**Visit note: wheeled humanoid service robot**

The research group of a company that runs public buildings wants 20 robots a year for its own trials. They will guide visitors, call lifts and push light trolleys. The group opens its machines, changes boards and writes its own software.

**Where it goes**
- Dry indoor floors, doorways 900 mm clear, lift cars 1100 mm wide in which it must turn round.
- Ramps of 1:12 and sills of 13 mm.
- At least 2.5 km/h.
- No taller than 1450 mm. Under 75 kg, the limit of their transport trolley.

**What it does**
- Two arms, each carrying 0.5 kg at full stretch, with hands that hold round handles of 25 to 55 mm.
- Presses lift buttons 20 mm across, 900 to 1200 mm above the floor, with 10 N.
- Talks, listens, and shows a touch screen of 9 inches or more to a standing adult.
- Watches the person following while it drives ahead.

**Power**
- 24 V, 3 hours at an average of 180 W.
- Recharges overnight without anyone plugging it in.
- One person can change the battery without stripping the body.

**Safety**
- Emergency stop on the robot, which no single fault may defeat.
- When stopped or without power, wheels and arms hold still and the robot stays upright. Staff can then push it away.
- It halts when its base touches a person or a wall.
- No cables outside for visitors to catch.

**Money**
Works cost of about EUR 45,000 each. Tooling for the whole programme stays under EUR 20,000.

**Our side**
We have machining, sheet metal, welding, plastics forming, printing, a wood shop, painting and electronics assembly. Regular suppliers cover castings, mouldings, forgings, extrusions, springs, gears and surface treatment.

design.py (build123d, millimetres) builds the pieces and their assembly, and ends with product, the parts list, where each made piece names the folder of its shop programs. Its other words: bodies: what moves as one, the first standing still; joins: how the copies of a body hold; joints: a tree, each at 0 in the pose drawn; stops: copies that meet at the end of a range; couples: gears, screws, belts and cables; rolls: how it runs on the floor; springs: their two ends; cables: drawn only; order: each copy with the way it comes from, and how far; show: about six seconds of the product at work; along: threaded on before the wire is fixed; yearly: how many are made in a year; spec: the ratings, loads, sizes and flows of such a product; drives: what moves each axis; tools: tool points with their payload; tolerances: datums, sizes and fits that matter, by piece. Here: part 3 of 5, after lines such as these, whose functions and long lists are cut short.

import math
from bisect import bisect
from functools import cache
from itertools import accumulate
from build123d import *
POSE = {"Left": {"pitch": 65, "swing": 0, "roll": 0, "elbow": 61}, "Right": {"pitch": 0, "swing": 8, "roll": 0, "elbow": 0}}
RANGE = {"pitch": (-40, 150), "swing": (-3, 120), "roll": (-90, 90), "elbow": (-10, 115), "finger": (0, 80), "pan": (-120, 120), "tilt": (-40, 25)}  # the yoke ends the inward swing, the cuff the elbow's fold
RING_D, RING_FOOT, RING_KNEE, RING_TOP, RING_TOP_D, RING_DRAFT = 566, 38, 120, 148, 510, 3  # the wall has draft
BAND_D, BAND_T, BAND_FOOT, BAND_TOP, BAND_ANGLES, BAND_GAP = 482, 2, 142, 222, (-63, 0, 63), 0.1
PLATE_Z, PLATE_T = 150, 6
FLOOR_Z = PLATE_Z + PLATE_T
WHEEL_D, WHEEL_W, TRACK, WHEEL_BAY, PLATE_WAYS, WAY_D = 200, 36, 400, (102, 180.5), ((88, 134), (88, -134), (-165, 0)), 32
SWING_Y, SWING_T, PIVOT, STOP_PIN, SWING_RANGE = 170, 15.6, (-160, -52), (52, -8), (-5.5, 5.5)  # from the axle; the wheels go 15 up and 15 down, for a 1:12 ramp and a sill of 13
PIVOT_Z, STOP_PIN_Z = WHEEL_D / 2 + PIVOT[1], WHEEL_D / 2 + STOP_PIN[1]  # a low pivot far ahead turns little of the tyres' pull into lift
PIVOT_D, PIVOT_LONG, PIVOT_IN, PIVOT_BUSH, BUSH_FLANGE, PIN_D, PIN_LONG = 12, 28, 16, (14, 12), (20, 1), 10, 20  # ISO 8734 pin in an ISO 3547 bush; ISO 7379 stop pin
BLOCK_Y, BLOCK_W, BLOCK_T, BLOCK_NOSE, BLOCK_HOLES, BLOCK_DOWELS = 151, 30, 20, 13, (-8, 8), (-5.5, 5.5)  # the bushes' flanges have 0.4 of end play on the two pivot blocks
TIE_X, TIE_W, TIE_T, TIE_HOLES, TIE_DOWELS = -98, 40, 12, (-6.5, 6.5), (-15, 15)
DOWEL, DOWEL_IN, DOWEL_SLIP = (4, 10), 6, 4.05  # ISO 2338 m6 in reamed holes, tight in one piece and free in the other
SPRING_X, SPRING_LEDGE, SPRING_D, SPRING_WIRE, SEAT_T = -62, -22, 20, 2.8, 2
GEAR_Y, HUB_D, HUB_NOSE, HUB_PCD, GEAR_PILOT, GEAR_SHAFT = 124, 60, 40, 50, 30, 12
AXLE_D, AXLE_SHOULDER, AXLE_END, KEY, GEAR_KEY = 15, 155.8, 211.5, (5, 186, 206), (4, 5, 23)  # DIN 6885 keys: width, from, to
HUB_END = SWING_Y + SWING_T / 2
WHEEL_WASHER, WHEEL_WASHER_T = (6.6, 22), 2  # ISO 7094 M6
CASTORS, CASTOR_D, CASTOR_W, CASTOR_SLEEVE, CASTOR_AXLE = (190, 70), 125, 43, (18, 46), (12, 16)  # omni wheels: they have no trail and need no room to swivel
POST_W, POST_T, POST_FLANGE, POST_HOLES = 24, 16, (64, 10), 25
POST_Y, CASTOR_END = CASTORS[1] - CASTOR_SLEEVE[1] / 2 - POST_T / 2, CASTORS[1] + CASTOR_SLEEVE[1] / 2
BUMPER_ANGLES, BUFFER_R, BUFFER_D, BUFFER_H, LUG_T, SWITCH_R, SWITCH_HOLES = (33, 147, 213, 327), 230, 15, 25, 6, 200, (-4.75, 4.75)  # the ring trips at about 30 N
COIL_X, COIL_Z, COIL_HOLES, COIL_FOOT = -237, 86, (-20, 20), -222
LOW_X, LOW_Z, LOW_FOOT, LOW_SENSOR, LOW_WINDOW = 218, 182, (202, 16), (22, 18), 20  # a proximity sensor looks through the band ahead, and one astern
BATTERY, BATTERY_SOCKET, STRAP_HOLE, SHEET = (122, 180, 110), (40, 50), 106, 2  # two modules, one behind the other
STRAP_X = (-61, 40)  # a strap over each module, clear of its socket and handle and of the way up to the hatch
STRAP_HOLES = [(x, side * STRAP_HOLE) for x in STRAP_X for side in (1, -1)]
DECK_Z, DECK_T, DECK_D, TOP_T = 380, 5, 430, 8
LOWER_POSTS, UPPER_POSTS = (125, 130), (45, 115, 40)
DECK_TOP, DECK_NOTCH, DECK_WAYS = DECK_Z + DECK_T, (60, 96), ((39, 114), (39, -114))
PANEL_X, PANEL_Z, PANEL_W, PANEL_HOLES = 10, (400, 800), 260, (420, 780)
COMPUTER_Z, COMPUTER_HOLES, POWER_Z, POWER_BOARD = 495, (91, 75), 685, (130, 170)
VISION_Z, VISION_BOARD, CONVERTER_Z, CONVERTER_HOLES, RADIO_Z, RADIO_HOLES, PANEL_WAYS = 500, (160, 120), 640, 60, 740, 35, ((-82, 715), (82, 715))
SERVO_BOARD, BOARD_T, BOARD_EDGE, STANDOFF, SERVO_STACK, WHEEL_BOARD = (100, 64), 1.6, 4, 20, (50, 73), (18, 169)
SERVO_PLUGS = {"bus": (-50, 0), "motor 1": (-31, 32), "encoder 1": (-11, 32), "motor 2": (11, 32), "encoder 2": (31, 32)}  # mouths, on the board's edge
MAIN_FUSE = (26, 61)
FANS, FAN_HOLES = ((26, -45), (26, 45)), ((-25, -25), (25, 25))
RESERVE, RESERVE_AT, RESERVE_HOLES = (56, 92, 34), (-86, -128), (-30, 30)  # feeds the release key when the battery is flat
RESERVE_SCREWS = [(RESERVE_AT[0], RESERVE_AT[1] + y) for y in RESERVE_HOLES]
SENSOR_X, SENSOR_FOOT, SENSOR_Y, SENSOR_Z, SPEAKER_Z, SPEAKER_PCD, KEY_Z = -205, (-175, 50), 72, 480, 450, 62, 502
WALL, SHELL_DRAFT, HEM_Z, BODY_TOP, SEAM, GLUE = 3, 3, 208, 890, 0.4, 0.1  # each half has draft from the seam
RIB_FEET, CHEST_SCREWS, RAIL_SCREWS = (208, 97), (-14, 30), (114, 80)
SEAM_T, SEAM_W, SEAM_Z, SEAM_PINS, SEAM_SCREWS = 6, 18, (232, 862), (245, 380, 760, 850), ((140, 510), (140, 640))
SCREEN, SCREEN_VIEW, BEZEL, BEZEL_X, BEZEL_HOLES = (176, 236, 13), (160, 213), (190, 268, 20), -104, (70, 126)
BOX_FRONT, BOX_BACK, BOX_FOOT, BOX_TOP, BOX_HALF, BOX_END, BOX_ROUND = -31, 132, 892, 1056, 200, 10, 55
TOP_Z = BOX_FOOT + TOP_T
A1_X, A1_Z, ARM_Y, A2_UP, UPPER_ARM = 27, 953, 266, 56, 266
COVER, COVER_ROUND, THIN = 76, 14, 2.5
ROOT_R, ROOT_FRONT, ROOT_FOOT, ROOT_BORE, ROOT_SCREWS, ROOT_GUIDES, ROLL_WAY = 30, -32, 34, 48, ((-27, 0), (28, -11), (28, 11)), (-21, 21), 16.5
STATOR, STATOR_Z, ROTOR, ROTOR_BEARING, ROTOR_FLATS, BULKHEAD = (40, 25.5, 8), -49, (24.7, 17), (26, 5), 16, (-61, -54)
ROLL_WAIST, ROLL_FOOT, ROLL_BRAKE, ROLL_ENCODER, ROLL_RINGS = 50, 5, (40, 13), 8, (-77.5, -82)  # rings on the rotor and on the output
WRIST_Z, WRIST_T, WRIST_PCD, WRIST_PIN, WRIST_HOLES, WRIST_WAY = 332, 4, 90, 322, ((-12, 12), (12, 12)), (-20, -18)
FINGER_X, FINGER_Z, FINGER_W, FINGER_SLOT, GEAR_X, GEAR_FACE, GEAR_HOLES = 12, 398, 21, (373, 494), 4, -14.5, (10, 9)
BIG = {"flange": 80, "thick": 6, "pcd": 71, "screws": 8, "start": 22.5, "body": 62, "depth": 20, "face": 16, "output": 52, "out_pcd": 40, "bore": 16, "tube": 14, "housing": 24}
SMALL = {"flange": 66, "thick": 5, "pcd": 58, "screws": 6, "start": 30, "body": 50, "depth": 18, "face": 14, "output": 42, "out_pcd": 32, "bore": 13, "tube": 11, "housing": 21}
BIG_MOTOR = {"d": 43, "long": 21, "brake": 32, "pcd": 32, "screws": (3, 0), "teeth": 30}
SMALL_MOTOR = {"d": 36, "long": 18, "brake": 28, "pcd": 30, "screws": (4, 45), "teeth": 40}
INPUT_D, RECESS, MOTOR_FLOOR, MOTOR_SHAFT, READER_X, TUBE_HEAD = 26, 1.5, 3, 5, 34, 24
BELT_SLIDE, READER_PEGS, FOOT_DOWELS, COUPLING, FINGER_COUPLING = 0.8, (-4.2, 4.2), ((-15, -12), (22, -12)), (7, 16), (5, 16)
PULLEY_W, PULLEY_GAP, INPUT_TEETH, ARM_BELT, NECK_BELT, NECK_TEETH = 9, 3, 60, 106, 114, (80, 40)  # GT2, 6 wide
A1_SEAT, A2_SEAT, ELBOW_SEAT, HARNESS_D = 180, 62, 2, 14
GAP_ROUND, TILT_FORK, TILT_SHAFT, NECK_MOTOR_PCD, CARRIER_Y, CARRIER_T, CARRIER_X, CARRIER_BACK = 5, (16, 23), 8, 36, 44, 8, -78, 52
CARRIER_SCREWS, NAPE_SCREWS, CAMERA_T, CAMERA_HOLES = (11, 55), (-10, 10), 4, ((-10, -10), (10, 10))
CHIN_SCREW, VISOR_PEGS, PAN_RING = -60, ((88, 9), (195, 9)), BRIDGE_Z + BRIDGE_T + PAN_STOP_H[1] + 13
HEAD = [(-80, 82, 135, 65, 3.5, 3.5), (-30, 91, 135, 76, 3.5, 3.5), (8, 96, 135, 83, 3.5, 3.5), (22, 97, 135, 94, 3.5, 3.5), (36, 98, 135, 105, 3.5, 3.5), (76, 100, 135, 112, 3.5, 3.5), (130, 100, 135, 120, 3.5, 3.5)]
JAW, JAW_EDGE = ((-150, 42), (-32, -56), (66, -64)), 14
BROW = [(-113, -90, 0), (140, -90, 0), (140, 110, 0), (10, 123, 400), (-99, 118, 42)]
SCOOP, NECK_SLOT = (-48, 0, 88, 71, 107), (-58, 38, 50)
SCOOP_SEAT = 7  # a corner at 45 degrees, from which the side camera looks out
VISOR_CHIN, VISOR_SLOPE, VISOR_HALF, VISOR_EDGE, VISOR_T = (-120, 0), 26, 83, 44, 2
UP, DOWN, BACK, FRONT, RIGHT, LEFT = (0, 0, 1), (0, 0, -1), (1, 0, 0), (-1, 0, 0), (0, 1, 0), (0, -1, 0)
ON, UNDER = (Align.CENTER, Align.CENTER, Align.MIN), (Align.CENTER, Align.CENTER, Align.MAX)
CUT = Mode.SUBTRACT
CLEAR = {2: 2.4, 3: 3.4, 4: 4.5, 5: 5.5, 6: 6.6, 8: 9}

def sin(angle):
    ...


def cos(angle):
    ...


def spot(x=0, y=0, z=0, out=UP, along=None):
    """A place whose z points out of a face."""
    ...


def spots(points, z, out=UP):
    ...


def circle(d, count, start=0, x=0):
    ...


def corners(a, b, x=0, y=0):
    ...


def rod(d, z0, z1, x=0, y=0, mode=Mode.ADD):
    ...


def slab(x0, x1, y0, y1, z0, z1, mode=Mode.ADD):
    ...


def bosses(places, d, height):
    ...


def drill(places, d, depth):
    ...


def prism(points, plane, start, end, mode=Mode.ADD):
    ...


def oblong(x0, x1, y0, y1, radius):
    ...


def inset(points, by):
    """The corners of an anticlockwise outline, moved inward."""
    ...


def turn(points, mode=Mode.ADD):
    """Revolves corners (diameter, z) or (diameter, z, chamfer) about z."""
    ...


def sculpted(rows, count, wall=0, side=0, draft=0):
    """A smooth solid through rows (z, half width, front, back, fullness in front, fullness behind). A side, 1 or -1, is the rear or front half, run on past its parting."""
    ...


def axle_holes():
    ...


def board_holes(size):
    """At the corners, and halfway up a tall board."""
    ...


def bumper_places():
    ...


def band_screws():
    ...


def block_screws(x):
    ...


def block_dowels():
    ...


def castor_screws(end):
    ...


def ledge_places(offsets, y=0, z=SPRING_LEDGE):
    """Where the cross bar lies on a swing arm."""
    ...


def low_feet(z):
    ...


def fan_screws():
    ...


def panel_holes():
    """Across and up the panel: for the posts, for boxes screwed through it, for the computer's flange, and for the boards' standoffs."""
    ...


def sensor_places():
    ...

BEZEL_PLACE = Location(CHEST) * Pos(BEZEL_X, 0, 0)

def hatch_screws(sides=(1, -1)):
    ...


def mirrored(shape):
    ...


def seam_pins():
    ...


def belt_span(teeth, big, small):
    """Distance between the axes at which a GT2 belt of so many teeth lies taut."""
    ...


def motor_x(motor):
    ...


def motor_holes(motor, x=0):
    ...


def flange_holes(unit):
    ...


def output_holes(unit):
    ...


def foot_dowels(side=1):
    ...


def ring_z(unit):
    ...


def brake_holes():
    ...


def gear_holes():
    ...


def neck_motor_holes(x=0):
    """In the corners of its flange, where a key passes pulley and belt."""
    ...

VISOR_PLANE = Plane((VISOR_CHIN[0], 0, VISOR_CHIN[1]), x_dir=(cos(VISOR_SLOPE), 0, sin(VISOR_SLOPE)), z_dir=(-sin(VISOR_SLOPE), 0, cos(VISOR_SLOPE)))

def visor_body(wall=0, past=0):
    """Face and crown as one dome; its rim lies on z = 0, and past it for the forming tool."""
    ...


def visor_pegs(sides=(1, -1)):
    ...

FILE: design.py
@cache
def head_body(wall=0):
    with BuildPart() as head:
        add(sculpted(HEAD, 30, wall))
        with BuildSketch(Plane.XZ):
            with BuildLine():
                jaw = Spline(*[(x, z + wall / cos(lean)) for (x, z), lean in zip((*JAW, (150, -62)), (48, 20, 0, 0))])
                Polyline(jaw @ 1, (150, 200), (-150, 200), jaw @ 0)
            make_face()
        extrude(amount=120, both=True, mode=Mode.INTERSECT)
        fillet(head.faces().sort_by(Axis.Z)[0].edges(), JAW_EDGE - wall)
        prism(inset(BROW, wall), Plane.XZ, -120, 120, Mode.INTERSECT)
    return head.part


def head_screws():
    return [*(spot(CARRIER_BACK, CARRIER_Y, z, BACK) for z in NAPE_SCREWS), spot(CHIN_SCREW, CARRIER_Y, 0, DOWN)]


SIDE_EYE = (SCOOP[1] - SCOOP_SEAT / 2, SCOOP[2] + SCOOP_SEAT / 2, (SCOOP[3] + SCOOP[4]) / 2)


@cache
def make_right_head_shell():
    x0, x1, y, z0, z1 = SCOOP
    wedge = [(x0, HEAD[-1][1]), (x1 - SCOOP_SEAT, y), (x1, y + SCOOP_SEAT), (x1, y + 20), (x0, y + 20)]
    with BuildPart() as room:
        add(head_body(THIN))
        prism(inset(wedge, -THIN), Plane.XY, z0 - THIN, z1 + THIN, CUT)
        for start, end in ((60, 110), (180, 210)):  # ledges for the visor's rim
            prism([(start, VISOR_HALF - 8), (end, VISOR_HALF - 8), (end, 120), (start, 120)], VISOR_PLANE, -3, 0, CUT)
        for x, z in VISOR_PEGS:
            prism(oblong(x - 7, x + 7, VISOR_HALF - 2, 120, 0), VISOR_PLANE, -3, z + 6, CUT)
        bosses_out = [p * Pos(0, 0, 60) for p in head_screws()]
        drill(bosses_out, 11, 60)
    with BuildPart() as shell:
        add(head_body())
        add(room.part, mode=CUT)
        add(Location(VISOR_PLANE) * visor_body(-0.6, GLUE), mode=CUT)
        bosses([Location(VISOR_PLANE) * p for p in visor_pegs((1,))], 5.6, 7)  # they go into the visor's wall
        prism(wedge, Plane.XY, z0, z1, CUT)
        drill([spot(*SIDE_EYE, FRONT) * Pos(0, 0, 2)], 3.5, 9)
        drill(bosses_out, CLEAR[3], 60)
        drill(bosses_out, 6.5, 56)
        prism(oblong(NECK_SLOT[0] - 25, NECK_SLOT[1] + 25, -NECK_SLOT[2] / 2, NECK_SLOT[2] / 2, 20), Plane.XY, -90, -20, CUT)
        split(bisect_by=Plane.XZ.offset(-0.2), keep=Keep.BOTTOM)
    return shell.part


def make_left_head_shell():
    return mirrored(make_right_head_shell())


def board(size, pegs=(), d=3):
    with BuildPart() as pcb:
        prism(oblong(-size[0] / 2, size[0] / 2, -size[1] / 2, size[1] / 2, 2), Plane.XY, 0, BOARD_T)
        drill(spots(board_holes(size), BOARD_T), 3.2, BOARD_T)
        for peg in pegs:
            drill([spot(*peg, BOARD_T)], d, BOARD_T)
    return pcb.part


def make_servo_board():
    """Drives two axes."""
    (x, y), motors = SERVO_PLUGS["bus"], (SERVO_PLUGS["motor 1"], SERVO_PLUGS["motor 2"])
    return board(SERVO_BOARD, [(x + 4.6, y - 3.85), (x + 4.6, y + 3.85), *((x, y - 4.6) for x, y in motors)])  # the pegs of the Micro-Fit plugs


def make_power_board():
    """Fuses the battery, and switches the drives."""
    return board(POWER_BOARD, [MAIN_FUSE], 2.4)  # the peg of the fuse holder


CAP_HEADS = {2: (3.8, 1.5), 3: (5.5, 2.5), 4: (7, 3), 5: (8.5, 4), 6: (10, 5), 8: (13, 6)}


def hexagon(across, z0, z1, mode=Mode.ADD):
    prism(circle(across / cos(30), 6), Plane.XY, z0, z1, mode)


def shank(d, length):
    turn([(0, -length), (d, -length, 0.12 * d), (d, 0), (0, 0)])


def cap_screw(d, length):
    head, key = CAP_HEADS[d]
    with BuildPart() as screw:
        shank(d, length)
        turn([(0, 0), (head, 0), (head, d, 0.1 * d), (0, d)])
        hexagon(key, 0.45 * d, d, CUT)
    return screw.part


def button_screw(d, length):
    with BuildPart() as screw:
        shank(d, length)
        turn([(0, 0), (5.7, 0), (5.7, 0.3), (4.8, 1), (2.8, 1.65), (0, 1.65)])
        hexagon(2, 0.6, 2, CUT)
    return screw.part


def sunk_screw(d, length):
    with BuildPart() as screw:
        shank(d, length)
        turn([(0, -1.86), (d, -1.86), (6.7, 0), (0, 0)])
        hexagon(2, -1.1, 0, CUT)
    return screw.part


def set_screw(d, length):
    with BuildPart() as screw:
        shank(d, length)
        hexagon(d / 2, -1.5, 0, CUT)
    return screw.part


def bush(bore, d, z0, z1):
    with BuildPart() as ring:
        rod(d, z0, z1)
        rod(bore, z0, z1, mode=CUT)
    return ring.part


def make_stop_pin():
    with BuildPart() as pin:  # ISO 7379
        shank(8, 13)
        turn([(0, 0), (PIN_D - 0.05, 0), (PIN_D - 0.05, PIN_LONG), (16, PIN_LONG), (16, PIN_LONG + 7, 0.8), (0, PIN_LONG + 7)])
        hexagon(5, PIN_LONG + 2.6, PIN_LONG + 8, CUT)
    return pin.part


def dowel(d, length, lead):
    with BuildPart() as pin:
        turn([(0, 0), (d, 0, lead), (d, length, lead), (0, length)])
    return pin.part


def make_pivot_bush():
    """Its flange lies under z = 0."""
    (d, length), (flange, thick), bore = PIVOT_BUSH, BUSH_FLANGE, PIVOT_D + 0.06
    with BuildPart() as liner:
        turn([(bore, -thick, 0.5), (flange, -thick), (flange, 0), (d + 0.04, 0), (d + 0.04, length - thick, 0.4), (bore, length - thick)])
    return liner.part


def make_key():
    with BuildPart() as key:
        with BuildSketch():
            SlotOverall(KEY[2] - KEY[1], KEY[0])
        extrude(amount=KEY[0])
    return key.part


def make_standoff():
    with BuildPart() as standoff:
        hexagon(5.5, 0, STANDOFF)
        shank(3, 6)
        drill([spot(z=STANDOFF)], 3, 8)
    return standoff.part


def grommet(hole, length):
    with BuildPart() as liner:
        turn([(hole - 4, -length, 0.5), (hole + 0.6, -length, 0.8), (hole + 0.6, 0), (hole + 4, 0), (hole + 4, 1.5), (hole - 4, 1.5, 1)])
    return liner.part


def make_slot_nut():
    with BuildPart() as nut:
        slab(-6.5, 6.5, -9, 9, -6, -2.2)
        slab(-3.9, 3.9, -9, 9, -2.2, -0.7)
        drill([spot()], 4, 6)
    return nut.part


def make_wheel():
    y0, y1 = (TRACK - WHEEL_W) / 2, (TRACK + WHEEL_W) / 2
    with BuildPart() as wheel:
        turn([(AXLE_D + 0.03, HUB_END), (21, HUB_END), (21, y0 - 1), (36, y0 - 1), (36, 195), (160, 195), (160, y0), (WHEEL_D - 24, y0), (WHEEL_D - 24, y1), (160, y1), (160, 203),
              (36, 203), (36, AXLE_END + 0.5), (AXLE_D + 0.03, AXLE_END + 0.5)])
        slab(0, AXLE_D / 2 + 2.3, -KEY[0] / 2, KEY[0] / 2, HUB_END, y1, CUT)
        drill(spots(circle(104, 6), 203), 34, 8)
    return wheel.part


def make_tyre():
    y0, y1 = (TRACK - WHEEL_W) / 2, (TRACK + WHEEL_W) / 2
    with BuildPart() as tyre:
        turn([(WHEEL_D - 24, y0), (WHEEL_D, y0, 4), (WHEEL_D, y1, 4), (WHEEL_D - 24, y1)])
    return tyre.part


def make_wheel_gearbox():
    with BuildPart() as box:
        turn([(GEAR_SHAFT + 0.6, -20), (GEAR_SHAFT + 0.6, 2), (GEAR_PILOT - 0.04, 2, 0.5), (GEAR_PILOT - 0.04, 0), (HUB_D, 0, 0.5), (HUB_D, -48, 1), (0, -48), (0, -20)])
        drill(spots(axle_holes(), 0), 5, 12)
    return box.part


def make_wheel_gearbox_shaft():
    """It comes with its key."""
    wide, start, end = GEAR_KEY
    with BuildPart() as shaft:
        turn([(0, -19.7), (GEAR_SHAFT - 0.03, -19.7), (GEAR_SHAFT - 0.03, 25, 0.4), (0, 25)])
        with BuildSketch(Plane.YZ):
            with Locations((0, (start + end) / 2)):
                SlotOverall(end - start, wide - 0.02, rotation=90)
        extrude(amount=GEAR_SHAFT / 2 + 1.5)
    return shaft.part


def can(d, z0, z1):
    with BuildPart() as case:
        turn([(0, z0), (d, z0, 0.8), (d, z1, 0.8), (0, z1)])
    return case.part


def flat_shaft(d, inside, length, flat):
    """A motor's shaft along z from its face, with a flat toward x."""
    with BuildPart() as shaft:
        turn([(0, -inside), (d, -inside), (d, length, 0.4), (0, length)])
        slab(d / 2 - flat, d, -d, d, 3, length, CUT)
    return shaft.part


def motor_case(d, length, holes):
    with BuildPart() as case:
        turn([(0, -length), (d, -length, 0.8), (d, 0, 0.5), (MOTOR_SHAFT + 0.5, 0), (MOTOR_SHAFT + 0.5, -12.3), (0, -12.3)])
        drill(spots(holes, 0), 3, 7)
    return case.part


def make_neck_motor():
    with BuildPart() as case:
        turn([(0, -60), (28, -60, 0.8), (28, 0), (0, 0)])
        prism(oblong(-16, 16, -16, 16, 3), Plane.XY, -6, 0)
        drill([spot()], MOTOR_SHAFT + 0.5, 12.3)
        drill(spots(neck_motor_holes(), 0), 3, 6)
    return case.part


def make_castor_sleeve():
    """The inner races of the wheel's bearings, and their spacer."""
    d, length = CASTOR_SLEEVE
    with BuildPart() as sleeve:
        rod(d, -length / 2, length / 2)
        rod(d + 6, -10, 10)
        rod(CASTOR_AXLE[0], -length / 2, length / 2, mode=CUT)
    return sleeve.part


def make_castor_wheel():
    bore, edge = CASTOR_SLEEVE[0] + 0.2, CASTOR_W / 2
    half = [(bore + 6, 10.1), (bore, 10.1), (bore, edge), (36, edge), (36, 6), (86, 6), (86, edge), (CASTOR_D, edge, 6), (CASTOR_D, 2, 6), (96, 2)]
    with BuildPart() as wheel:
        turn(half + [(d, -z, *more) for d, z, *more in half[::-1]])
        for side in (1, -1):
            with Locations((0, 0, side * edge)), PolarLocations(CASTOR_D / 2, 8, side * 11.25):
                Box(16, 8, 2 * edge, mode=CUT)
    return wheel.part


def make_rubber_buffer():
    with BuildPart() as buffer:
        rod(BUFFER_D, 0, BUFFER_H)
        drill([spot(z=BUFFER_H), spot(out=DOWN)], 4, 7)
    return buffer.part


def make_bumper_switch():
    with BuildPart() as switch:
        slab(-3, 6, -10, 10, -6.4, 0)
        slab(6, 7.2, -1.5, 1.5, -5, -2)
        drill(spots([(0, y) for y in SWITCH_HOLES], 0), CLEAR[2], 6.4)
    return switch.part


def unit_box(size, holes=(), ribs=0):
    """An enclosed unit that stands on z = 0 and is screwed from below."""
    with BuildPart() as unit:
        prism(oblong(-size[0] / 2, size[0] / 2, -size[1] / 2, size[1] / 2, 3), Plane.XY, 0, size[2])
        if ribs:
            with Locations((0, 0, size[2])), GridLocations(size[0] / (ribs + 1), 0, ribs, 1):
                Box(size[0] / (ribs + 1) / 2, size[1] - 20, 4, align=UNDER, mode=CUT)
        if holes:
            drill(spots(holes, 0, DOWN), 4, 8)
    return unit.part


def make_computer():
    """Its flange stands on four feet, and is screwed from the hatch's side."""
    feet = spots(corners(*COMPUTER_HOLES), 7)
    with BuildPart() as computer:
        add(Pos(0, 0, 4) * unit_box((170, 170, 42), ribs=14))
        prism(oblong(-COMPUTER_HOLES[0] - 5, COMPUTER_HOLES[0] + 5, -81, 81, 3), Plane.XY, 4, 7)
        bosses(feet, 9, 7)
        drill(feet, CLEAR[4], 7)
    return computer.part


def make_battery():
    (x, y), top = BATTERY_SOCKET, BATTERY[2]
    with BuildPart() as pack:
        Box(*BATTERY, align=ON)
        fillet(pack.edges(), 4)
        slab(x - 8, x + 8, y - 15, y + 15, top - 10, top, CUT)  # keyed socket
        slab(x - 14, x + 8, -60, 25, top - 20, top, CUT)  # the handle folds in here
    return pack.part


def make_vision_board():
    with BuildPart() as pcb:
        add(board(VISION_BOARD))
        for x, y, w, h, t in ((-35, 0, 35, 35, 8), (20, 15, 27, 27, 3), (20, -25, 22, 10, 2), (0, 52, 110, 8, 10), (0, -52, 80, 8, 10)):
            slab(x - w / 2, x + w / 2, y - h / 2, y + h / 2, BOARD_T, BOARD_T + t)
    return pcb.part


def make_fan():
    with BuildPart() as fan:
        prism(oblong(-30, 30, -30, 30, 4), Plane.XY, 0, 25)
        rod(57, 0, 25, mode=CUT)
        rod(26, 0, 22)
        for z in (0, 23.5):  # finger guards
            with Locations((0, 0, z)), PolarLocations(0, 2, 45, 180):
                Box(58, 3, 1.5, align=ON)
            for d in (30, 44):
                turn([(d - 1.5, z), (d + 1.5, z), (d + 1.5, z + 1.5), (d - 1.5, z + 1.5)])
        with Locations((0, 0, 13)), PolarLocations(19.5, 7):
            Box(15, 16, 1, rotation=(40, 0, 0))
        drill(spots(corners(*FAN_HOLES[1]), 25), CLEAR[4], 25)
    return fan.part


def barrel_sensor(length, tail):
    with BuildPart() as sensor:
        rod(18, -tail, length)
        hexagon(24, 0, 4)
        rod(14, length - 0.6, length, mode=CUT)
    return sensor.part


def make_key_switch():
    with BuildPart() as switch:
        rod(19, -22, 34)
        hexagon(24, 0, 4)
        slab(-1, 1, -4, 4, 20, 34, CUT)
    return switch.part


def make_release_switch():
    with BuildPart() as switch:
        turn([(0, -33), (17, -33), (17, -15), (19, -15, 0.5), (19, 0), (22, 0), (22, 3, 1), (0, 3)])
        slab(-1, 1, -4, 4, -11, 3, CUT)
    return switch.part


def panel_nut(d):
    with BuildPart() as nut:
        hexagon(24, 0, 4)
        rod(d, 0, 4, mode=CUT)
    return nut.part


def coupling(d, length):
    """Plug and socket as one; the socket has a flat toward x."""
    with BuildPart() as pair:
        turn([(0, 0), (d, 0, 0.5), (d, length, 0.5), (0, length)])
        slab(d / 2 - 0.5, d, -d, d, 0, length, CUT)
    return pair.part


def make_speaker():
    with BuildPart() as speaker:
        prism(oblong(-28, 28, -28, 28, 5), Plane.XY, 0, 6)
        turn([(0, -24), (36, -24, 1), (36, -10), (48, 0), (0, 0)])
        turn([(0, -2), (14, -4), (48, 6), (0, 6)], CUT)
        drill(spots(circle(SPEAKER_PCD, 4, 45), 6), 3, 6)
    return speaker.part


def make_stop_button():
    with BuildPart() as button:
        turn([(0, -WALL - 10), (22, -WALL - 10), (22, 0), (30, 0), (30, 6), (18, 6), (18, 14), (40, 14, 1), (40, 22, 3), (22, 26), (0, 26)])
    return button.part


def make_stop_contacts():
    with BuildPart() as block:
        rod(30, -WALL - 12, -WALL)
        slab(-15, 15, -15, 15, -WALL - 36, -WALL - 12)
        rod(22, -WALL - 11, -WALL, mode=CUT)
    return block.part


def block(*sizes):
    with BuildPart() as part:
        Box(*sizes, align=ON)
    return part.part


def make_camera():
    with BuildPart() as camera:
        Box(26, 26, 10, align=ON)
        turn([(0, 10), (12, 10), (12, 13), (14, 13), (14, 22, 0.5), (10, 22), (7, 20.5), (0, 21)])  # M12 lens
        drill(spots(CAMERA_HOLES, 10), CLEAR[2], 10)
        drill(spots(CAMERA_HOLES, 10), 4.2, 1)
    return camera.part


def make_side_camera():
    with BuildPart() as camera:
        Box(32, 8, 7, align=ON)
        rod(6, 7, 9)
    return camera.part


def reducer_body(unit):
    with BuildPart() as body:
        turn([(unit["bore"] + 5, -unit["depth"]), (unit["body"] - 0.03, -unit["depth"], 0.8), (unit["body"] - 0.03, 0), (unit["flange"], 0, 0.3), (unit["flange"], unit["thick"], 0.3), (unit["body"], unit["thick"]),
              (unit["body"], unit["face"] - 2, 0.5), (unit["output"] + 0.8, unit["face"] - 2), (unit["output"] + 0.8, 2), (unit["bore"] + 5, 2)])
        drill(spots(flange_holes(unit), unit["thick"]), CLEAR[3], unit["thick"])
    return body.part


def reducer_output(unit):
    face = unit["face"]
    with BuildPart() as output:
        turn([(unit["bore"] + 5, 2.3), (unit["output"] - 0.03, 2.3), (unit["output"] - 0.03, face, 0.4), (TUBE_HEAD, face), (TUBE_HEAD, face - 3), (unit["bore"] + 5, face - 3)])
        drill(spots(output_holes(unit), face), 3, 9.5)
    return output.part


def reducer_input(unit):
    end, shoulder = -unit["housing"] - PULLEY_GAP - PULLEY_W, -unit["depth"] - 0.4
    with BuildPart() as shaft:
        turn([(unit["bore"], end), (INPUT_D - 0.03, end, 0.4), (INPUT_D - 0.03, shoulder), (unit["bore"] + 4, shoulder), (unit["bore"] + 4, unit["face"] - 4), (unit["bore"], unit["face"] - 4)])
        slab(-INPUT_D, 0.5 - INPUT_D / 2, -INPUT_D, INPUT_D, end, end + PULLEY_W, CUT)
    return shaft.part


def pulley(teeth, bore):
    """GT2, for a belt 6 wide; the set screw lies toward x. A motor's has no flange on the outer side, from which the belt slides on."""
    tip = teeth / math.pi - 0.254
    with BuildPart() as wheel:
        prism([(r * cos(a) - u * sin(a), r * sin(a) + u * cos(a)) for a in (k * 360 / teeth for k in range(teeth)) for r, u in ((tip, -0.68), (tip - 0.75, -0.35), (tip - 0.75, 0.35), (tip, 0.68))], Plane.XY, 1, PULLEY_W - 1)
        rod(2 * tip + 2.3, 0, 1)
        rod(2 * tip + (-2 if bore == MOTOR_SHAFT else 2.3), PULLEY_W - 1, PULLEY_W)
        rod(bore + 0.03, 0, PULLEY_W, mode=CUT)
        drill([spot(tip + 1, 0, PULLEY_W / 2, BACK)], 3, tip + 1)
    return wheel.part


def belt(teeth, big, small):
    r1, r2, span = big / math.pi, small / math.pi, belt_span(teeth, big, small)
    a = math.asin((r1 - r2) / span)
    first, run = r1 * (math.pi / 2 + a), span * math.cos(a)

    def point(s, h):
        """s along the pitch line from the far side of the large pulley, h outside it."""
        side, s = (1, s) if s <= teeth else (-1, 2 * teeth - s)
        if s < first:
            return -(r1 + h) * math.cos(s / r1), side * (r1 + h) * math.sin(s / r1)
        if s < first + run:
            return (r1 + h) * math.sin(a) + (s - first) * math.cos(a), side * ((r1 + h) * math.cos(a) - (s - first) * math.sin(a))
        return span + (r2 + h) * math.cos((teeth - s) / r2), side * (r2 + h) * math.sin((teeth - s) / r2)
    with BuildPart() as loop:
        with BuildSketch():
            with BuildLine():
                ends = [point(s, 0.38) for s in (first, first + run, 2 * teeth - first - run, 2 * teeth - first)]
                Line(ends[0], ends[1])
                ThreePointArc(ends[1], point(teeth, 0.38), ends[2])
                Line(ends[2], ends[3])
                ThreePointArc(ends[3], point(0, 0.38), ends[0])
            make_face()
            Polygon(*[point(2 * k + u, h) for k in range(teeth) for u, h in ((-0.64, -0.24), (-0.28, -0.94), (0.28, -0.94), (0.64, -0.24))][::-1], align=None, mode=CUT)
        extrude(amount=3, both=True)
    return loop.part


def make_encoder_reader():
    with BuildPart() as reader:
        slab(21 - READER_X, 5, -6, 6, 0, 16)
        drill([spot(z=16)], CLEAR[3], 16)
        drill([spot(z=16)], 6, 10)
        bosses(spots([(0, y) for y in READER_PEGS], 0), 1.96, 2)
    return reader.part


def make_tilt_encoder_ring():
    """Its hub stands on the shaft's clip."""
    with BuildPart() as ring:
        turn([(TILT_SHAFT + 0.03, -11), (12, -11), (12, 0), (40, 0), (40, 3), (TILT_SHAFT + 0.03, 3)])
    return ring.part


def make_roll_brake():
    """Its face lies on z = 0, the coil below; the disc runs in the room between them."""
    d, length = ROLL_BRAKE
    with BuildPart() as brake:
        turn([(20, 0), (d, 0, 0.3), (d, -length, 0.3), (20, -length), (20, -5.1), (28.5, -5.1), (28.5, -1.9), (20, -1.9)])
        drill(spots([*brake_holes(), (-ROLL_WAY, 0)], 0), CLEAR[3], length)
    return brake.part


def make_roll_brake_disc():
    with BuildPart() as disc:
        with BuildSketch(Plane.XY.offset(-5)):
            Circle(ROTOR[1] / 2 + 0.03)
            Rectangle(ROTOR[0], ROTOR_FLATS + 0.06, mode=Mode.INTERSECT)
        bore = extrude(amount=3, mode=Mode.PRIVATE)
        rod(28, -5, -2)
        add(bore, mode=CUT)
    return disc.part


def make_roll_encoder():
    with BuildPart() as encoder:
        add(bush(25, ROLL_BRAKE[0], -ROLL_ENCODER, 0))
        drill(spots(brake_holes(), 0), CLEAR[3], ROLL_ENCODER)
        drill(spots(brake_holes(), -ROLL_ENCODER, DOWN), 6, 2)
    return encoder.part


def make_roll_stator():
    d, bore, stack = STATOR
    with BuildPart() as stator:
        rod(d, 0, stack)
        rod(bore, 0, stack, mode=CUT)
    return stator.part


def make_roll_windings():
    with BuildPart() as windings:
        turn([(STATOR[1] + 1.5, 0), (STATOR[0] - 5, 0), (STATOR[0] - 5, 3.6, 1), (STATOR[1] + 1.5, 3.6, 1)])
    return windings.part


def make_finger_gearbox():
    """Its face lies on z = 0, the motor toward -y."""
    with BuildPart() as box:
        prism(oblong(-15, 15, -18.5, 0, 3), Plane.XZ, -14, 30)
        bosses([spot(0, -60, -9.25, LEFT)], 18, 30)
        drill([spot(GEAR_X - FINGER_X)], 8.4, 15.3)
        drill(spots(gear_holes(), 0), 3, 7)
    return box.part


def flanged_ring():
    with BuildPart() as ring:
        turn([(11, -4), (16, -4, 0.3), (16, 0), (18, 0), (18, 1), (11, 1)])
    return ring.part


def open_clip(bore, d, thick, gap):
    with BuildPart() as clip:
        rod(d, 0, thick)
        rod(bore, 0, thick, mode=CUT)
        slab(0, d, -gap / 2, gap / 2, 0, thick, CUT)
    return clip.part

# ---- Putting it together: where each copy lies, what it moves with, and how it gets there
PLACES, BODIES, ORDER, JOINS, JOINTS, COUPLES, DRIVES, CABLES, STOPS, SPRINGS, ROLLS, TOOLS = {}, {"base": []}, [], [], [], [], [], [], [], [], [], []
SIDES = {"Right": 1, "Left": -1}
WHEEL_BOARDS = {side: Pos(WHEEL_BOARD[0], side * WHEEL_BOARD[1], DECK_TOP) * Rot(0, 0, 90 + side * 90) for side in (1, -1)}
STACKS = {side: Pos(SERVO_STACK[0], side * SERVO_STACK[1], TOP_Z) * Rot(0, 0, 90 - side * 90) for side in (1, -1)}


def numbers(vector):
    return [round(v, 4) + 0 for v in vector]


class Bench:
    """A link or a sub-assembly. Places are given as on the right side; on the left they are mirrored."""

    def __init__(self, body, frame=Location(), side=1, steps=ORDER):
        self.body, self.frame, self.side, self.steps = body, frame, side, steps

    def at(self, frame=Location(), body=None):
        return Bench(body or self.body, self.frame * frame, self.side, self.steps)

    def aside(self):
        return Bench(self.body, self.frame, self.side, [])

    def world(self, place=Location()):
        plane = Plane(self.frame * place)
        origin, x, z = (Vector(v.X, self.side * v.Y, v.Z) for v in (plane.origin, plane.x_dir, plane.z_dir))
        return Location(Plane(origin, x_dir=x, z_dir=z))

    def point(self, *at):
        return numbers(self.world(Pos(*at)).position)

    def way(self, direction, place=Location()):
        return numbers(Plane(self.world(place * spot(out=direction))).z_dir)

    def fit(self, piece, place=Location(), body=None):
        PLACES.setdefault(piece, []).append(self.world(place))
        name = f"{piece}-{len(PLACES[piece])}"
        BODIES.setdefault(body or self.body, []).append(name)
        return name

    def step(self, names, way=UP, travel=60, place=Location()):
        self.steps.append({"put": names, "from": self.way(way, place), "travel": travel} if self.steps else {"put": names})

    def put(self, piece, place=Location(), way=UP, travel=60, body=None):
        """One copy; it comes from that side of the bench."""
        name = self.fit(piece, place, body)
        self.step([name], way, travel)
        return name

    def drive_in(self, piece, places, travel=None, into=None, join="press"):
        """Screws, inserts and the like; each comes along its own axis."""
        names, travel = [self.fit(piece, place) for place in places], travel or float(piece.rpartition("x")[2]) + 1
        if len({tuple(self.way(UP, place)) for place in places}) == 1:
            self.step(names, UP, travel, places[0])
        else:
            for name, place in zip(names, places):
                self.step([name], UP, travel, place)
        JOINS.extend([name, into, join] for name in names if into)
        return names

    def feed_in(self, piece, place, *moves):
        """A copy that has no straight way in; the moves lead from its place outward."""
        self.steps.append({"put": [self.fit(piece, place)], "path": [numbers(Vector(*self.way(tuple(Vector(move).normalized()))) * Vector(move).length) for move in moves]})

    def mount(self, group, name, way=UP, travel=120):
        self.steps.append({"group": name, "steps": group.steps})
        self.step(["@" + name], way, travel)

    def hinge(self, name, on, at=(0, 0, 0), axis=UP, **more):
        JOINTS.append({"name": name, "type": "hinge", "on": on, "moves": name, "at": self.point(*at), "axis": [self.side * v for v in self.way(axis)], **more})

    def by(self, *points):
        """Corners of a cable's way on this link."""
        return [(self.body, Vector(*self.point(*p))) for p in points]


def travel_of(axis, drawn=0):
    return [end - drawn for end in RANGE[axis]]


def sunk(dowels):
    """Where dowels stand in their holes."""
    return [p * Pos(0, 0, -DOWEL_IN) for p in dowels]


def bearing(bench, kind, place, fixed, turning, way, travel=20):
    rings = [bench.fit(f"{kind} outer ring", place, fixed[1]), bench.fit(f"{kind} inner ring", place, turning)]
    bench.step(rings, way, travel)
    JOINS.append([rings[0], fixed[0], "press"])
    return rings[1]


def wheel_drive(base, label):
    """A swing arm with its gear motor and wheel, built on the bench."""
    swing, wheel = "suspension", f"{label.lower()} wheel"
    hub = base.at(spot(0, 0, WHEEL_D / 2, RIGHT, BACK), swing).aside()
    face = Pos(0, 0, GEAR_Y)
    motor = [hub.fit("Wheel gearbox", face), hub.fit("Wheel motor", face), hub.fit("Wheel brake", face), hub.fit("Wheel encoder", face), hub.fit("Wheel gearbox shaft", face, wheel)]
    hub.step(motor)
    turning = hub.at(body=wheel)
    axle = turning.put("Wheel axle", travel=30)
    housing = hub.put("Wheel hub", travel=100)
    for z in (AXLE_SHOULDER, AXLE_SHOULDER + 11):
        JOINS.append([bearing(hub, "Wheel bearing", Pos(0, 0, z), (housing, swing), wheel, UP, 60), axle, "press"])
    flat = Pos(0, 0, SWING_Y) * Rot(90, 0, 0)
    arm = hub.put("Swing arm", flat)
    JOINS.append([hub.put("Pivot bush", Pos(PIVOT[0], -PIVOT[1], HUB_END - SWING_T), DOWN, 20), arm, "press"])
    hub.drive_in("Dowel 4x10", [flat * p for p in sunk(ledge_places(TIE_DOWELS))], into=arm)
    hub.put("Bearing retainer", Pos(0, 0, HUB_END))
    hub.drive_in("Screw M5x65", spots(axle_holes(), HUB_END + SHEET))
    ledge = flat * Pos(SPRING_X, 0, SPRING_LEDGE)
    hub.put("Spring seat", ledge, LEFT, 20)
    hub.drive_in("Screw M4x16", [ledge * Pos(0, 0, 10)])
    spring = hub.put("Wheel spring", ledge * Pos(0, 0, SEAT_T), LEFT, 20)
    turning.put("Key", spot(AXLE_D / 2 - 3, 0, (KEY[1] + KEY[2]) / 2, BACK, UP), BACK, 10)
    tyre = turning.fit("Tyre")
    turning.step([turning.fit("Wheel"), tyre])
    turning.put("Wheel washer", Pos(0, 0, AXLE_END + 0.5), travel=10)
    turning.drive_in("Screw M6x12", [Pos(0, 0, AXLE_END + 0.5 + WHEEL_WASHER_T)])
    base.hinge(wheel, swing, (0, TRACK / 2, WHEEL_D / 2), LEFT)
    SPRINGS.append({"copy": spring, "from": [swing, base.point(SPRING_X, SWING_Y, WHEEL_D / 2 + SPRING_LEDGE + SEAT_T)], "to": ["base", base.point(SPRING_X, SWING_Y, PLATE_Z - SEAT_T)]})
    DRIVES.append({"joint": wheel, "by": [motor[1], motor[4]], "rated": 6, "peak": 14, "speed": 480, "brake": True})
    ROLLS.append([wheel, tyre])
    return hub, arm


def drive_axle(base):
    """Both wheel drives are screwed to the cross bar, take the pivot blocks between them, and go under the base plate as one."""
    base.hinge("suspension", "base", (PIVOT[0], 0, PIVOT_Z), RIGHT, range=list(SWING_RANGE), holds_by="load")  # up over a sill, down into a dip
    axle, ledge, arms = base.at(body="suspension").aside(), Pos(0, 0, WHEEL_D / 2 + SPRING_LEDGE), {}
    axle.put("Cross bar", ledge)
    for label, side in SIDES.items():
        half = Bench("base", side=side)
        hub, arms[side] = wheel_drive(half, label)
        axle.mount(hub, f"{label.lower()} wheel drive", DOWN, 140)
        axle.drive_in("Screw M6x25", [ledge * p for p in ledge_places(TIE_HOLES, side * SWING_Y, TIE_T)])
        pivot = half.at(spot(PIVOT[0], BLOCK_Y, along=RIGHT)).aside()
        holder = pivot.put("Pivot block")
        pivot.drive_in("Dowel 4x10", sunk(block_dowels()), into=holder)
        pivot.drive_in("Pivot pin", [spot(BLOCK_T / 2 - PIVOT_IN, 0, PIVOT_Z, BACK)], PIVOT_LONG, holder)
        pivot.drive_in("Set screw M3x6", [spot(z=PIVOT_Z - PIVOT_D / 2 - 6, out=DOWN)], 10)
        axle.mount(pivot, f"{label.lower()} pivot block", (0, -side, 0), 30)
        half.put("Stop block", Pos(STOP_PIN[0], BLOCK_Y, 0), DOWN)
        half.put("Spring seat", spot(SPRING_X, SWING_Y, PLATE_Z, DOWN), DOWN, 20)
        half.drive_in("Screw M4x16", [spot(SPRING_X, SWING_Y, PLATE_Z - 10, DOWN)])
    base.drive_in("Screw M5x16", spots(block_screws(STOP_PIN[0]), FLOOR_Z))
    base.mount(axle, "drive axle", DOWN, 180)
    base.drive_in("Screw M5x16", spots(block_screws(PIVOT[0]), FLOOR_Z))
    for side, swing_arm in arms.items():  # the stop pins go in through the wheels
        pin, = Bench("base", side=side).drive_in("Stop pin", [spot(STOP_PIN[0], BLOCK_Y + BLOCK_T / 2, STOP_PIN_Z, RIGHT)], 75)
        STOPS.extend({"joint": "suspension", "at": end, "between": [swing_arm, pin]} for end in SWING_RANGE)


def castor_pair(base, name, end):
    """Two omni wheels on one axle."""
    pair = base.at(Pos(end * CASTORS[0], 0, 0)).aside()
    pair.put("Castor axle", spot(z=CASTOR_D / 2, out=RIGHT))
    for label, side in SIDES.items():
        half, wheel, hub = Bench("base", pair.frame, side, pair.steps), f"{name} {label.lower()} castor", spot(0, CASTORS[1], CASTOR_D / 2, RIGHT)
        half.put("Castor post", Pos(0, POST_Y, 0), RIGHT, 70)
        names = [half.fit("Castor sleeve", hub), half.fit("Castor wheel", hub, wheel)]
        half.step(names, RIGHT)
        half.drive_in("Wheel washer", [spot(0, CASTOR_END, CASTOR_D / 2, RIGHT)], 10)
        half.drive_in("Screw M6x12", [spot(0, CASTOR_END + WHEEL_WASHER_T, CASTOR_D / 2, RIGHT)])
        half.hinge(wheel, "base", tuple(hub.position), LEFT)
        ROLLS.append([wheel, names[1]])
    base.mount(pair, f"{name} castors", DOWN, 160)
    base.drive_in("Screw M6x16", spots(castor_screws(end), PLATE_Z - POST_FLANGE[1], DOWN), 150)


def circuit_board(bench, piece, size, levels=1):
    for level in range(levels):
        z = level * (STANDOFF + BOARD_T)
        bench.drive_in("Standoff", spots(board_holes(size), z), 8)
        bench.put(piece, Pos(0, 0, z + STANDOFF), travel=20)
    bench.drive_in("Screw M3x8", spots(board_holes(size), z + STANDOFF + BOARD_T))


def chassis():
    base = Bench("base")
    base.drive_in("Cable grommet", spots(PLATE_WAYS, FLOOR_Z), 10, base.put("Base plate"))
    drive_axle(base)
    for place in bumper_places():
        base.put("Bumper switch", place * Pos(SWITCH_R, 0, PLATE_Z), DOWN)
        base.drive_in("Screw M2x12", [place * spot(SWITCH_R, y, PLATE_Z - 6.4, DOWN) for y in SWITCH_HOLES])
        base.put("Rubber buffer", place * Pos(BUFFER_R, 0, PLATE_Z - BUFFER_H), DOWN)
        base.drive_in("Screw M4x12", [place * Pos(BUFFER_R, 0, FLOOR_Z)])
    for half in (0, 180):
        low = base.at(Rot(0, 0, half))
        low.put("Proximity bracket")
        low.drive_in("Screw M4x8", low_feet(FLOOR_Z + SHEET))
        low.drive_in("Proximity sensor", [spot(LOW_X, 0, LOW_Z, BACK)], 30)
        low.drive_in("Sensor nut", [spot(LOW_X - SHEET, 0, LOW_Z, FRONT)], 25)
    base.put("Battery tray", Pos(0, 0, FLOOR_Z))
    for x in STRAP_X:
        base.put("Battery strap", Pos(x, 0, FLOOR_Z + SHEET) * Rot(0, 0, 90), travel=130)
    base.drive_in("Screw M4x12", spots(STRAP_HOLES, FLOOR_Z + 2 * SHEET))
    base.drive_in("Lower post", spots(corners(*LOWER_POSTS), FLOOR_Z), 140)
    base.drive_in("Screw M8x20", spots(corners(*LOWER_POSTS), PLATE_Z, DOWN))

    frame = base.aside()
    frame.drive_in("Cable grommet", spots(DECK_WAYS, DECK_TOP), 10, frame.put("Middle deck"))
    for place in WHEEL_BOARDS.values():
        circuit_board(frame.at(place), "Servo board", SERVO_BOARD)
    frame.put("Reserve battery", Pos(*RESERVE_AT, DECK_TOP))
    frame.drive_in("Screw M4x12", spots(RESERVE_SCREWS, DECK_Z, DOWN))
    frame.drive_in("Upper post", spots(corners(*UPPER_POSTS)[:2], DECK_TOP), 20)
    frame.drive_in("Screw M8x20", spots(corners(*UPPER_POSTS)[:2], DECK_Z, DOWN))
    panel = frame.at(spot(PANEL_X, 0, 0, BACK, RIGHT)).aside()
    posts, boxes, flange, _ = panel_holes()
    for y, z in posts:
        frame.put("Slot nut", spot(PANEL_X, y, z, BACK, RIGHT), UP, BOX_FOOT - z + 15)
    panel.drive_in("Cable grommet", spots(PANEL_WAYS, 3), 10, panel.put("Electronics panel"))
    panel.put("Computer", Pos(0, COMPUTER_Z, 3))
    panel.drive_in("Screw M4x12", spots(flange, 10), 50)
    panel.put("Converter", spot(0, CONVERTER_Z, 0, DOWN), DOWN)
    panel.put("Radio", spot(0, RADIO_Z, 0, DOWN), DOWN)
    panel.drive_in("Screw M4x8", spots(boxes, 3))
    circuit_board(panel.at(Pos(0, POWER_Z, 3)), "Power board", POWER_BOARD)
    circuit_board(panel.at(spot(0, VISION_Z, 0, DOWN)), "Vision board", VISION_BOARD)
    frame.mount(panel, "electronics", BACK, 220)
    frame.drive_in("Screw M4x8", [spot(PANEL_X + 3, y, z, BACK) for y, z in posts])
    frame.drive_in("Upper post", spots(corners(*UPPER_POSTS)[2:], DECK_TOP), 520)
    frame.drive_in("Screw M8x20", spots(corners(*UPPER_POSTS)[2:], DECK_Z, DOWN))
    frame.drive_in("Fan", spots(FANS, DECK_Z, DOWN), 40)
    frame.drive_in("Screw M4x30", spots(fan_screws(), DECK_Z - 25, DOWN))
    frame.put("Sensor bracket")
    frame.drive_in("Screw M4x8", spots([(SENSOR_FOOT[0], side * SENSOR_FOOT[1]) for side in (1, -1)], DECK_TOP + SHEET))
    frame.drive_in("Ultrasonic sensor", sensor_places(), 30)
    frame.drive_in("Sensor nut", [p * spot(z=-SHEET, out=DOWN) for p in sensor_places()], 25)
    frame.drive_in("Key switch", [spot(SENSOR_X, 0, KEY_Z, FRONT)], 30)
    frame.drive_in("Key switch nut", [spot(SENSOR_X + SHEET, 0, KEY_Z, BACK)], 25)
    speaker = spot(SENSOR_X, 0, SPEAKER_Z, FRONT)
    frame.put("Speaker", speaker, FRONT)
    frame.drive_in("Screw M3x8", [speaker * p for p in spots(circle(SPEAKER_PCD, 4, 45), -SHEET, DOWN)], 35)
    base.mount(frame, "upper frame")
    base.drive_in("Screw M8x20", spots(corners(*LOWER_POSTS), DECK_TOP))
    base.put("Shoulder deck")
    base.drive_in("Screw M8x20", spots(corners(*UPPER_POSTS), TOP_Z))


def seam_place(side, x):
    """A seam rib with its front face at x; the left one is turned over."""
    return spot(x + SEAM_T * (side < 0), 0, 0, (side, 0, 0), (0, side, 0))


def covers():
    """Ribs, rails and lugs are bonded while a fixture with the frame's holes holds them."""
    base = Bench("base")
    front, rear, ring = base.aside(), base.aside(), base.aside()
    shell = front.put("Front shell")
    for piece, places in (("Front hem rib", spots(corners(*RIB_FEET)[:2], FLOOR_Z, DOWN)), ("Chest rib", spots([(CHEST_SCREWS[0], side * CHEST_SCREWS[1]) for side in (1, -1)], BOX_FOOT))):
        rib = front.put(piece, way=BACK, travel=300)
        JOINS.append([rib, shell, "glue"])
        front.drive_in("Insert M4x6", places, into=rib)
    for side in (1, -1):
        rib = front.put("Seam rib", seam_place(side, -SEAM_T), BACK)
        JOINS.append([rib, shell, "glue"])
        front.drive_in("Insert M4x6", [spot(0, side * y, z, BACK) for y, z in SEAM_SCREWS], into=rib)
        front.drive_in("Dowel 4x10", [spot(-DOWEL[1] / 2, side * y, z, BACK) for y, z in seam_pins()], into=rib, join="glue")
    screen = front.at(BEZEL_PLACE).aside()
    bezel = screen.put("Screen bezel")
    screen.drive_in("Insert M4x6", spots(corners(*BEZEL_HOLES), 0, DOWN), into=bezel)
    screen.put("Touch screen", way=DOWN)
    front.at(BEZEL_PLACE).mount(screen, "screen")
    front.at(BEZEL_PLACE).drive_in("Screw M4x8", spots(corners(*BEZEL_HOLES), -WALL, DOWN))
    base.mount(front, "front", FRONT, 300)
    shell = rear.put("Rear shell")
    for piece, insert, places in (("Rear hem rib", "Insert M4x6", spots(corners(*RIB_FEET)[2:], FLOOR_Z, DOWN)), ("Back rail", "Insert M4x6", spots([(RAIL_SCREWS[0], side * RAIL_SCREWS[1]) for side in (1, -1)], BOX_FOOT)),
                                  *((f"{label} hatch frame", "Insert M3x4", [p * Pos(0, 0, -WALL - 0.3) for p in hatch_screws((side,))]) for label, side in SIDES.items())):
        rib = rear.put(piece, way=FRONT, travel=300)
        JOINS.append([rib, shell, "glue"])
        rear.drive_in(insert, places, into=rib)
    JOINS.extend([rear.put("Seam rib", seam_place(side, 0), FRONT), shell, "glue"] for side in (1, -1))
    base.mount(rear, "rear", BACK, 300)
    base.drive_in("Screw M4x12", [spot(SEAM_T, side * y, z, BACK) for side in (1, -1) for y, z in SEAM_SCREWS], 200)  # through the hatch's opening
    base.drive_in("Screw M4x12", spots(corners(*RIB_FEET), PLATE_Z, DOWN))
    base.drive_in("Screw M4x16", spots([(x, side * y) for x, y in (CHEST_SCREWS, RAIL_SCREWS) for side in (1, -1)], TOP_Z))
    for half in (0, 180):
        base.at(Rot(0, 0, half)).feed_in("Band", Location(), (0, 0, HEM_Z - BAND_TOP - 2), (RING_D / 2, 0, 0))
        base.drive_in("Button screw M3x8", [Rot(0, 0, half) * p * Pos(0, 0, BAND_T) for p in band_screws()])
    hoop = ring.put("Base ring")
    JOINS.extend([ring.put("Bumper lug", place, DOWN, 90), hoop, "glue"] for place in bumper_places())
    base.mount(ring, "bumper", DOWN, 160)
    base.drive_in("Screw M4x12", [p * spot(BUFFER_R, 0, PLATE_Z - BUFFER_H - LUG_T, DOWN) for p in bumper_places()])
    coil = base.aside()
    coil.put("Coil bracket")
    coil.put("Charging coil", spot(COIL_X, 0, COIL_Z, FRONT), FRONT)
    coil.drive_in("Screw M4x8", [spot(COIL_X + SHEET, y, COIL_Z, BACK) for y in COIL_HOLES])
    base.mount(coil, "coil", DOWN, 150)
    base.drive_in("Screw M4x8", spots([(COIL_FOOT, y) for y in COIL_HOLES], PLATE_Z - SHEET, DOWN))
    castor_pair(base, "front", -1)
    castor_pair(base, "rear", 1)


def flange_screws(unit, stop, held, high=0):
    """The places of a reducer's screws: those that also hold a stop, or the others."""
    return spots([hole for k, hole in enumerate(flange_holes(unit)) if (k in stop) == held], unit["thick"] + high)


def reducer(bench, size, unit, joint, output, stop=(), screw="Screw M3x12"):
    """A strain wave unit on its seat; output is the frame of the link that it turns."""
    names = [bench.fit(f"{size} reducer"), bench.fit(f"{size} reducer input", body=f"{joint} input"), output.fit(f"{size} reducer output")]
    bench.step(names, UP, 80)
    bench.drive_in(screw, flange_screws(unit, stop, False))
    bench.hinge(f"{joint} input", bench.body)
    COUPLES.append({"follows": f"{joint} input", "drive": joint, "ratio": -100, "between": names[1:], "unit": True})
    return names[2]


def belt_stage(bench, wheels, span, z, belt_piece):
    """Two pulleys (piece, bore, body) on z, each with a set screw, and their belt."""
    names = []
    for (piece, bore, body), place in zip(wheels, (Pos(0, 0, z) * Rot(0, 0, 180), Pos(span, 0, z))):
        turning = bench.at(place, body)
        names.append(turning.put(piece, travel=30))
        turning.drive_in("Set screw M3x4", [spot(bore / 2 + 3.5, 0, PULLEY_W / 2, BACK)], 25)
    loop = bench.fit(belt_piece, Pos(0, 0, z + PULLEY_W / 2))
    bench.steps.append({"put": [loop], "in_place": "wound"})  # an endless belt: laid round the large pulley and slid onto the small one; the motor is then drawn out along its slots and tightened
    bench.hinge(wheels[1][2], bench.body, (span, 0, 0))
    COUPLES.append({"follows": wheels[1][2], "drive": wheels[0][2], "between": names[::-1], "belt": loop})


def encoder_reader(bench, x=READER_X):
    bench.put("Encoder reader", Pos(x, 0, 0), travel=30)
    bench.drive_in("Screw M3x12", [Pos(x, 0, 6)])


def arm_drive(bench, housing, size, joint, output, rating, stop=(), socket=None):
    """Housing, reducer, motor, belt and output encoder of A1, A2 or A4."""
    unit, motor, part = (BIG, BIG_MOTOR, "Shoulder") if size == "Large" else (SMALL, SMALL_MOTOR, "Elbow")
    housing = bench.put(housing)
    if unit is BIG:
        bench.drive_in("Dowel 4x10", sunk(foot_dowels()), into=housing)
    back = bench.at(spot(z=-unit["housing"], out=DOWN))
    face = Pos(motor_x(motor), 0, -MOTOR_FLOOR)
    names = [back.fit(f"{part} motor", face), back.fit(f"{part} brake", face), back.fit(f"{part} motor encoder", face), back.fit(f"{part} motor shaft", face, f"{joint} motor")]
    back.step(names, DOWN)
    back.drive_in("Button screw M3x8", spots(motor_holes(motor, motor_x(motor)), 0))
    disc = reducer(bench, size, unit, joint, output, stop)
    belt_stage(back, [("Pulley 60", INPUT_D, f"{joint} input"), (f"Pulley {motor['teeth']}", MOTOR_SHAFT, f"{joint} motor")], motor_x(motor), PULLEY_GAP, f"{part} belt")
    turning = Bench(output.body, output.frame, output.side, bench.steps)
    tube = turning.put(f"{part} tube", travel=70)
    JOINS.extend([[tube, disc, "glue"], [turning.put(f"{part} encoder ring", Pos(0, 0, ring_z(unit)), DOWN, 10), tube, "glue"]])
    encoder_reader(back)
    if socket is not None:
        JOINS.append([bench.put("Loom coupling", socket, travel=30), housing, "glue"])
    DRIVES.append({"joint": joint, "by": [names[0], names[3]], "rated": rating[0], "peak": rating[1], "speed": 90, "brake": True})


def links(label):
    """The frames of one arm's links, in its pose."""
    pose, name, side = POSE[label], label.lower(), SIDES[label]
    torso = Bench("base", Pos(A1_X, 0, A1_Z), side)
    yoke = torso.at(Rot(0, pose["pitch"], 0), f"{name} pitch")
    upper = yoke.at(Pos(0, ARM_Y, A2_UP) * Rot(pose["swing"], 0, 0), f"{name} swing")
    lower = upper.at(Rot(0, 0, pose["roll"]), f"{name} roll")
    fore = lower.at(Pos(0, 0, -UPPER_ARM) * Rot(0, pose["elbow"], 0), f"{name} elbow")
    return torso, yoke, upper, lower, fore


A1_PLACE, A2_PLACE, ELBOW_PLACE = spot(0, A1_SEAT, 0, RIGHT, BACK), spot(A2_SEAT, 0, 0, FRONT, DOWN), spot(0, -ELBOW_SEAT, 0, LEFT, UP)
COUPLING_UP, ENCODER_BACK = COUPLING[0] / 2 - 0.5, BULKHEAD[0] - ROLL_BRAKE[1] - ROLL_ENCODER
SWING_SOCKET, ELBOW_SOCKET, ROLL_SOCKET, FINGER_SOCKET = spot(60, 18, COUPLING_UP, RIGHT, DOWN), spot(74, 0, COUPLING_UP, BACK, DOWN), spot(-ROLL_WAY, 0, ENCODER_BACK, DOWN), spot(*WRIST_WAY, WRIST_Z - 10)
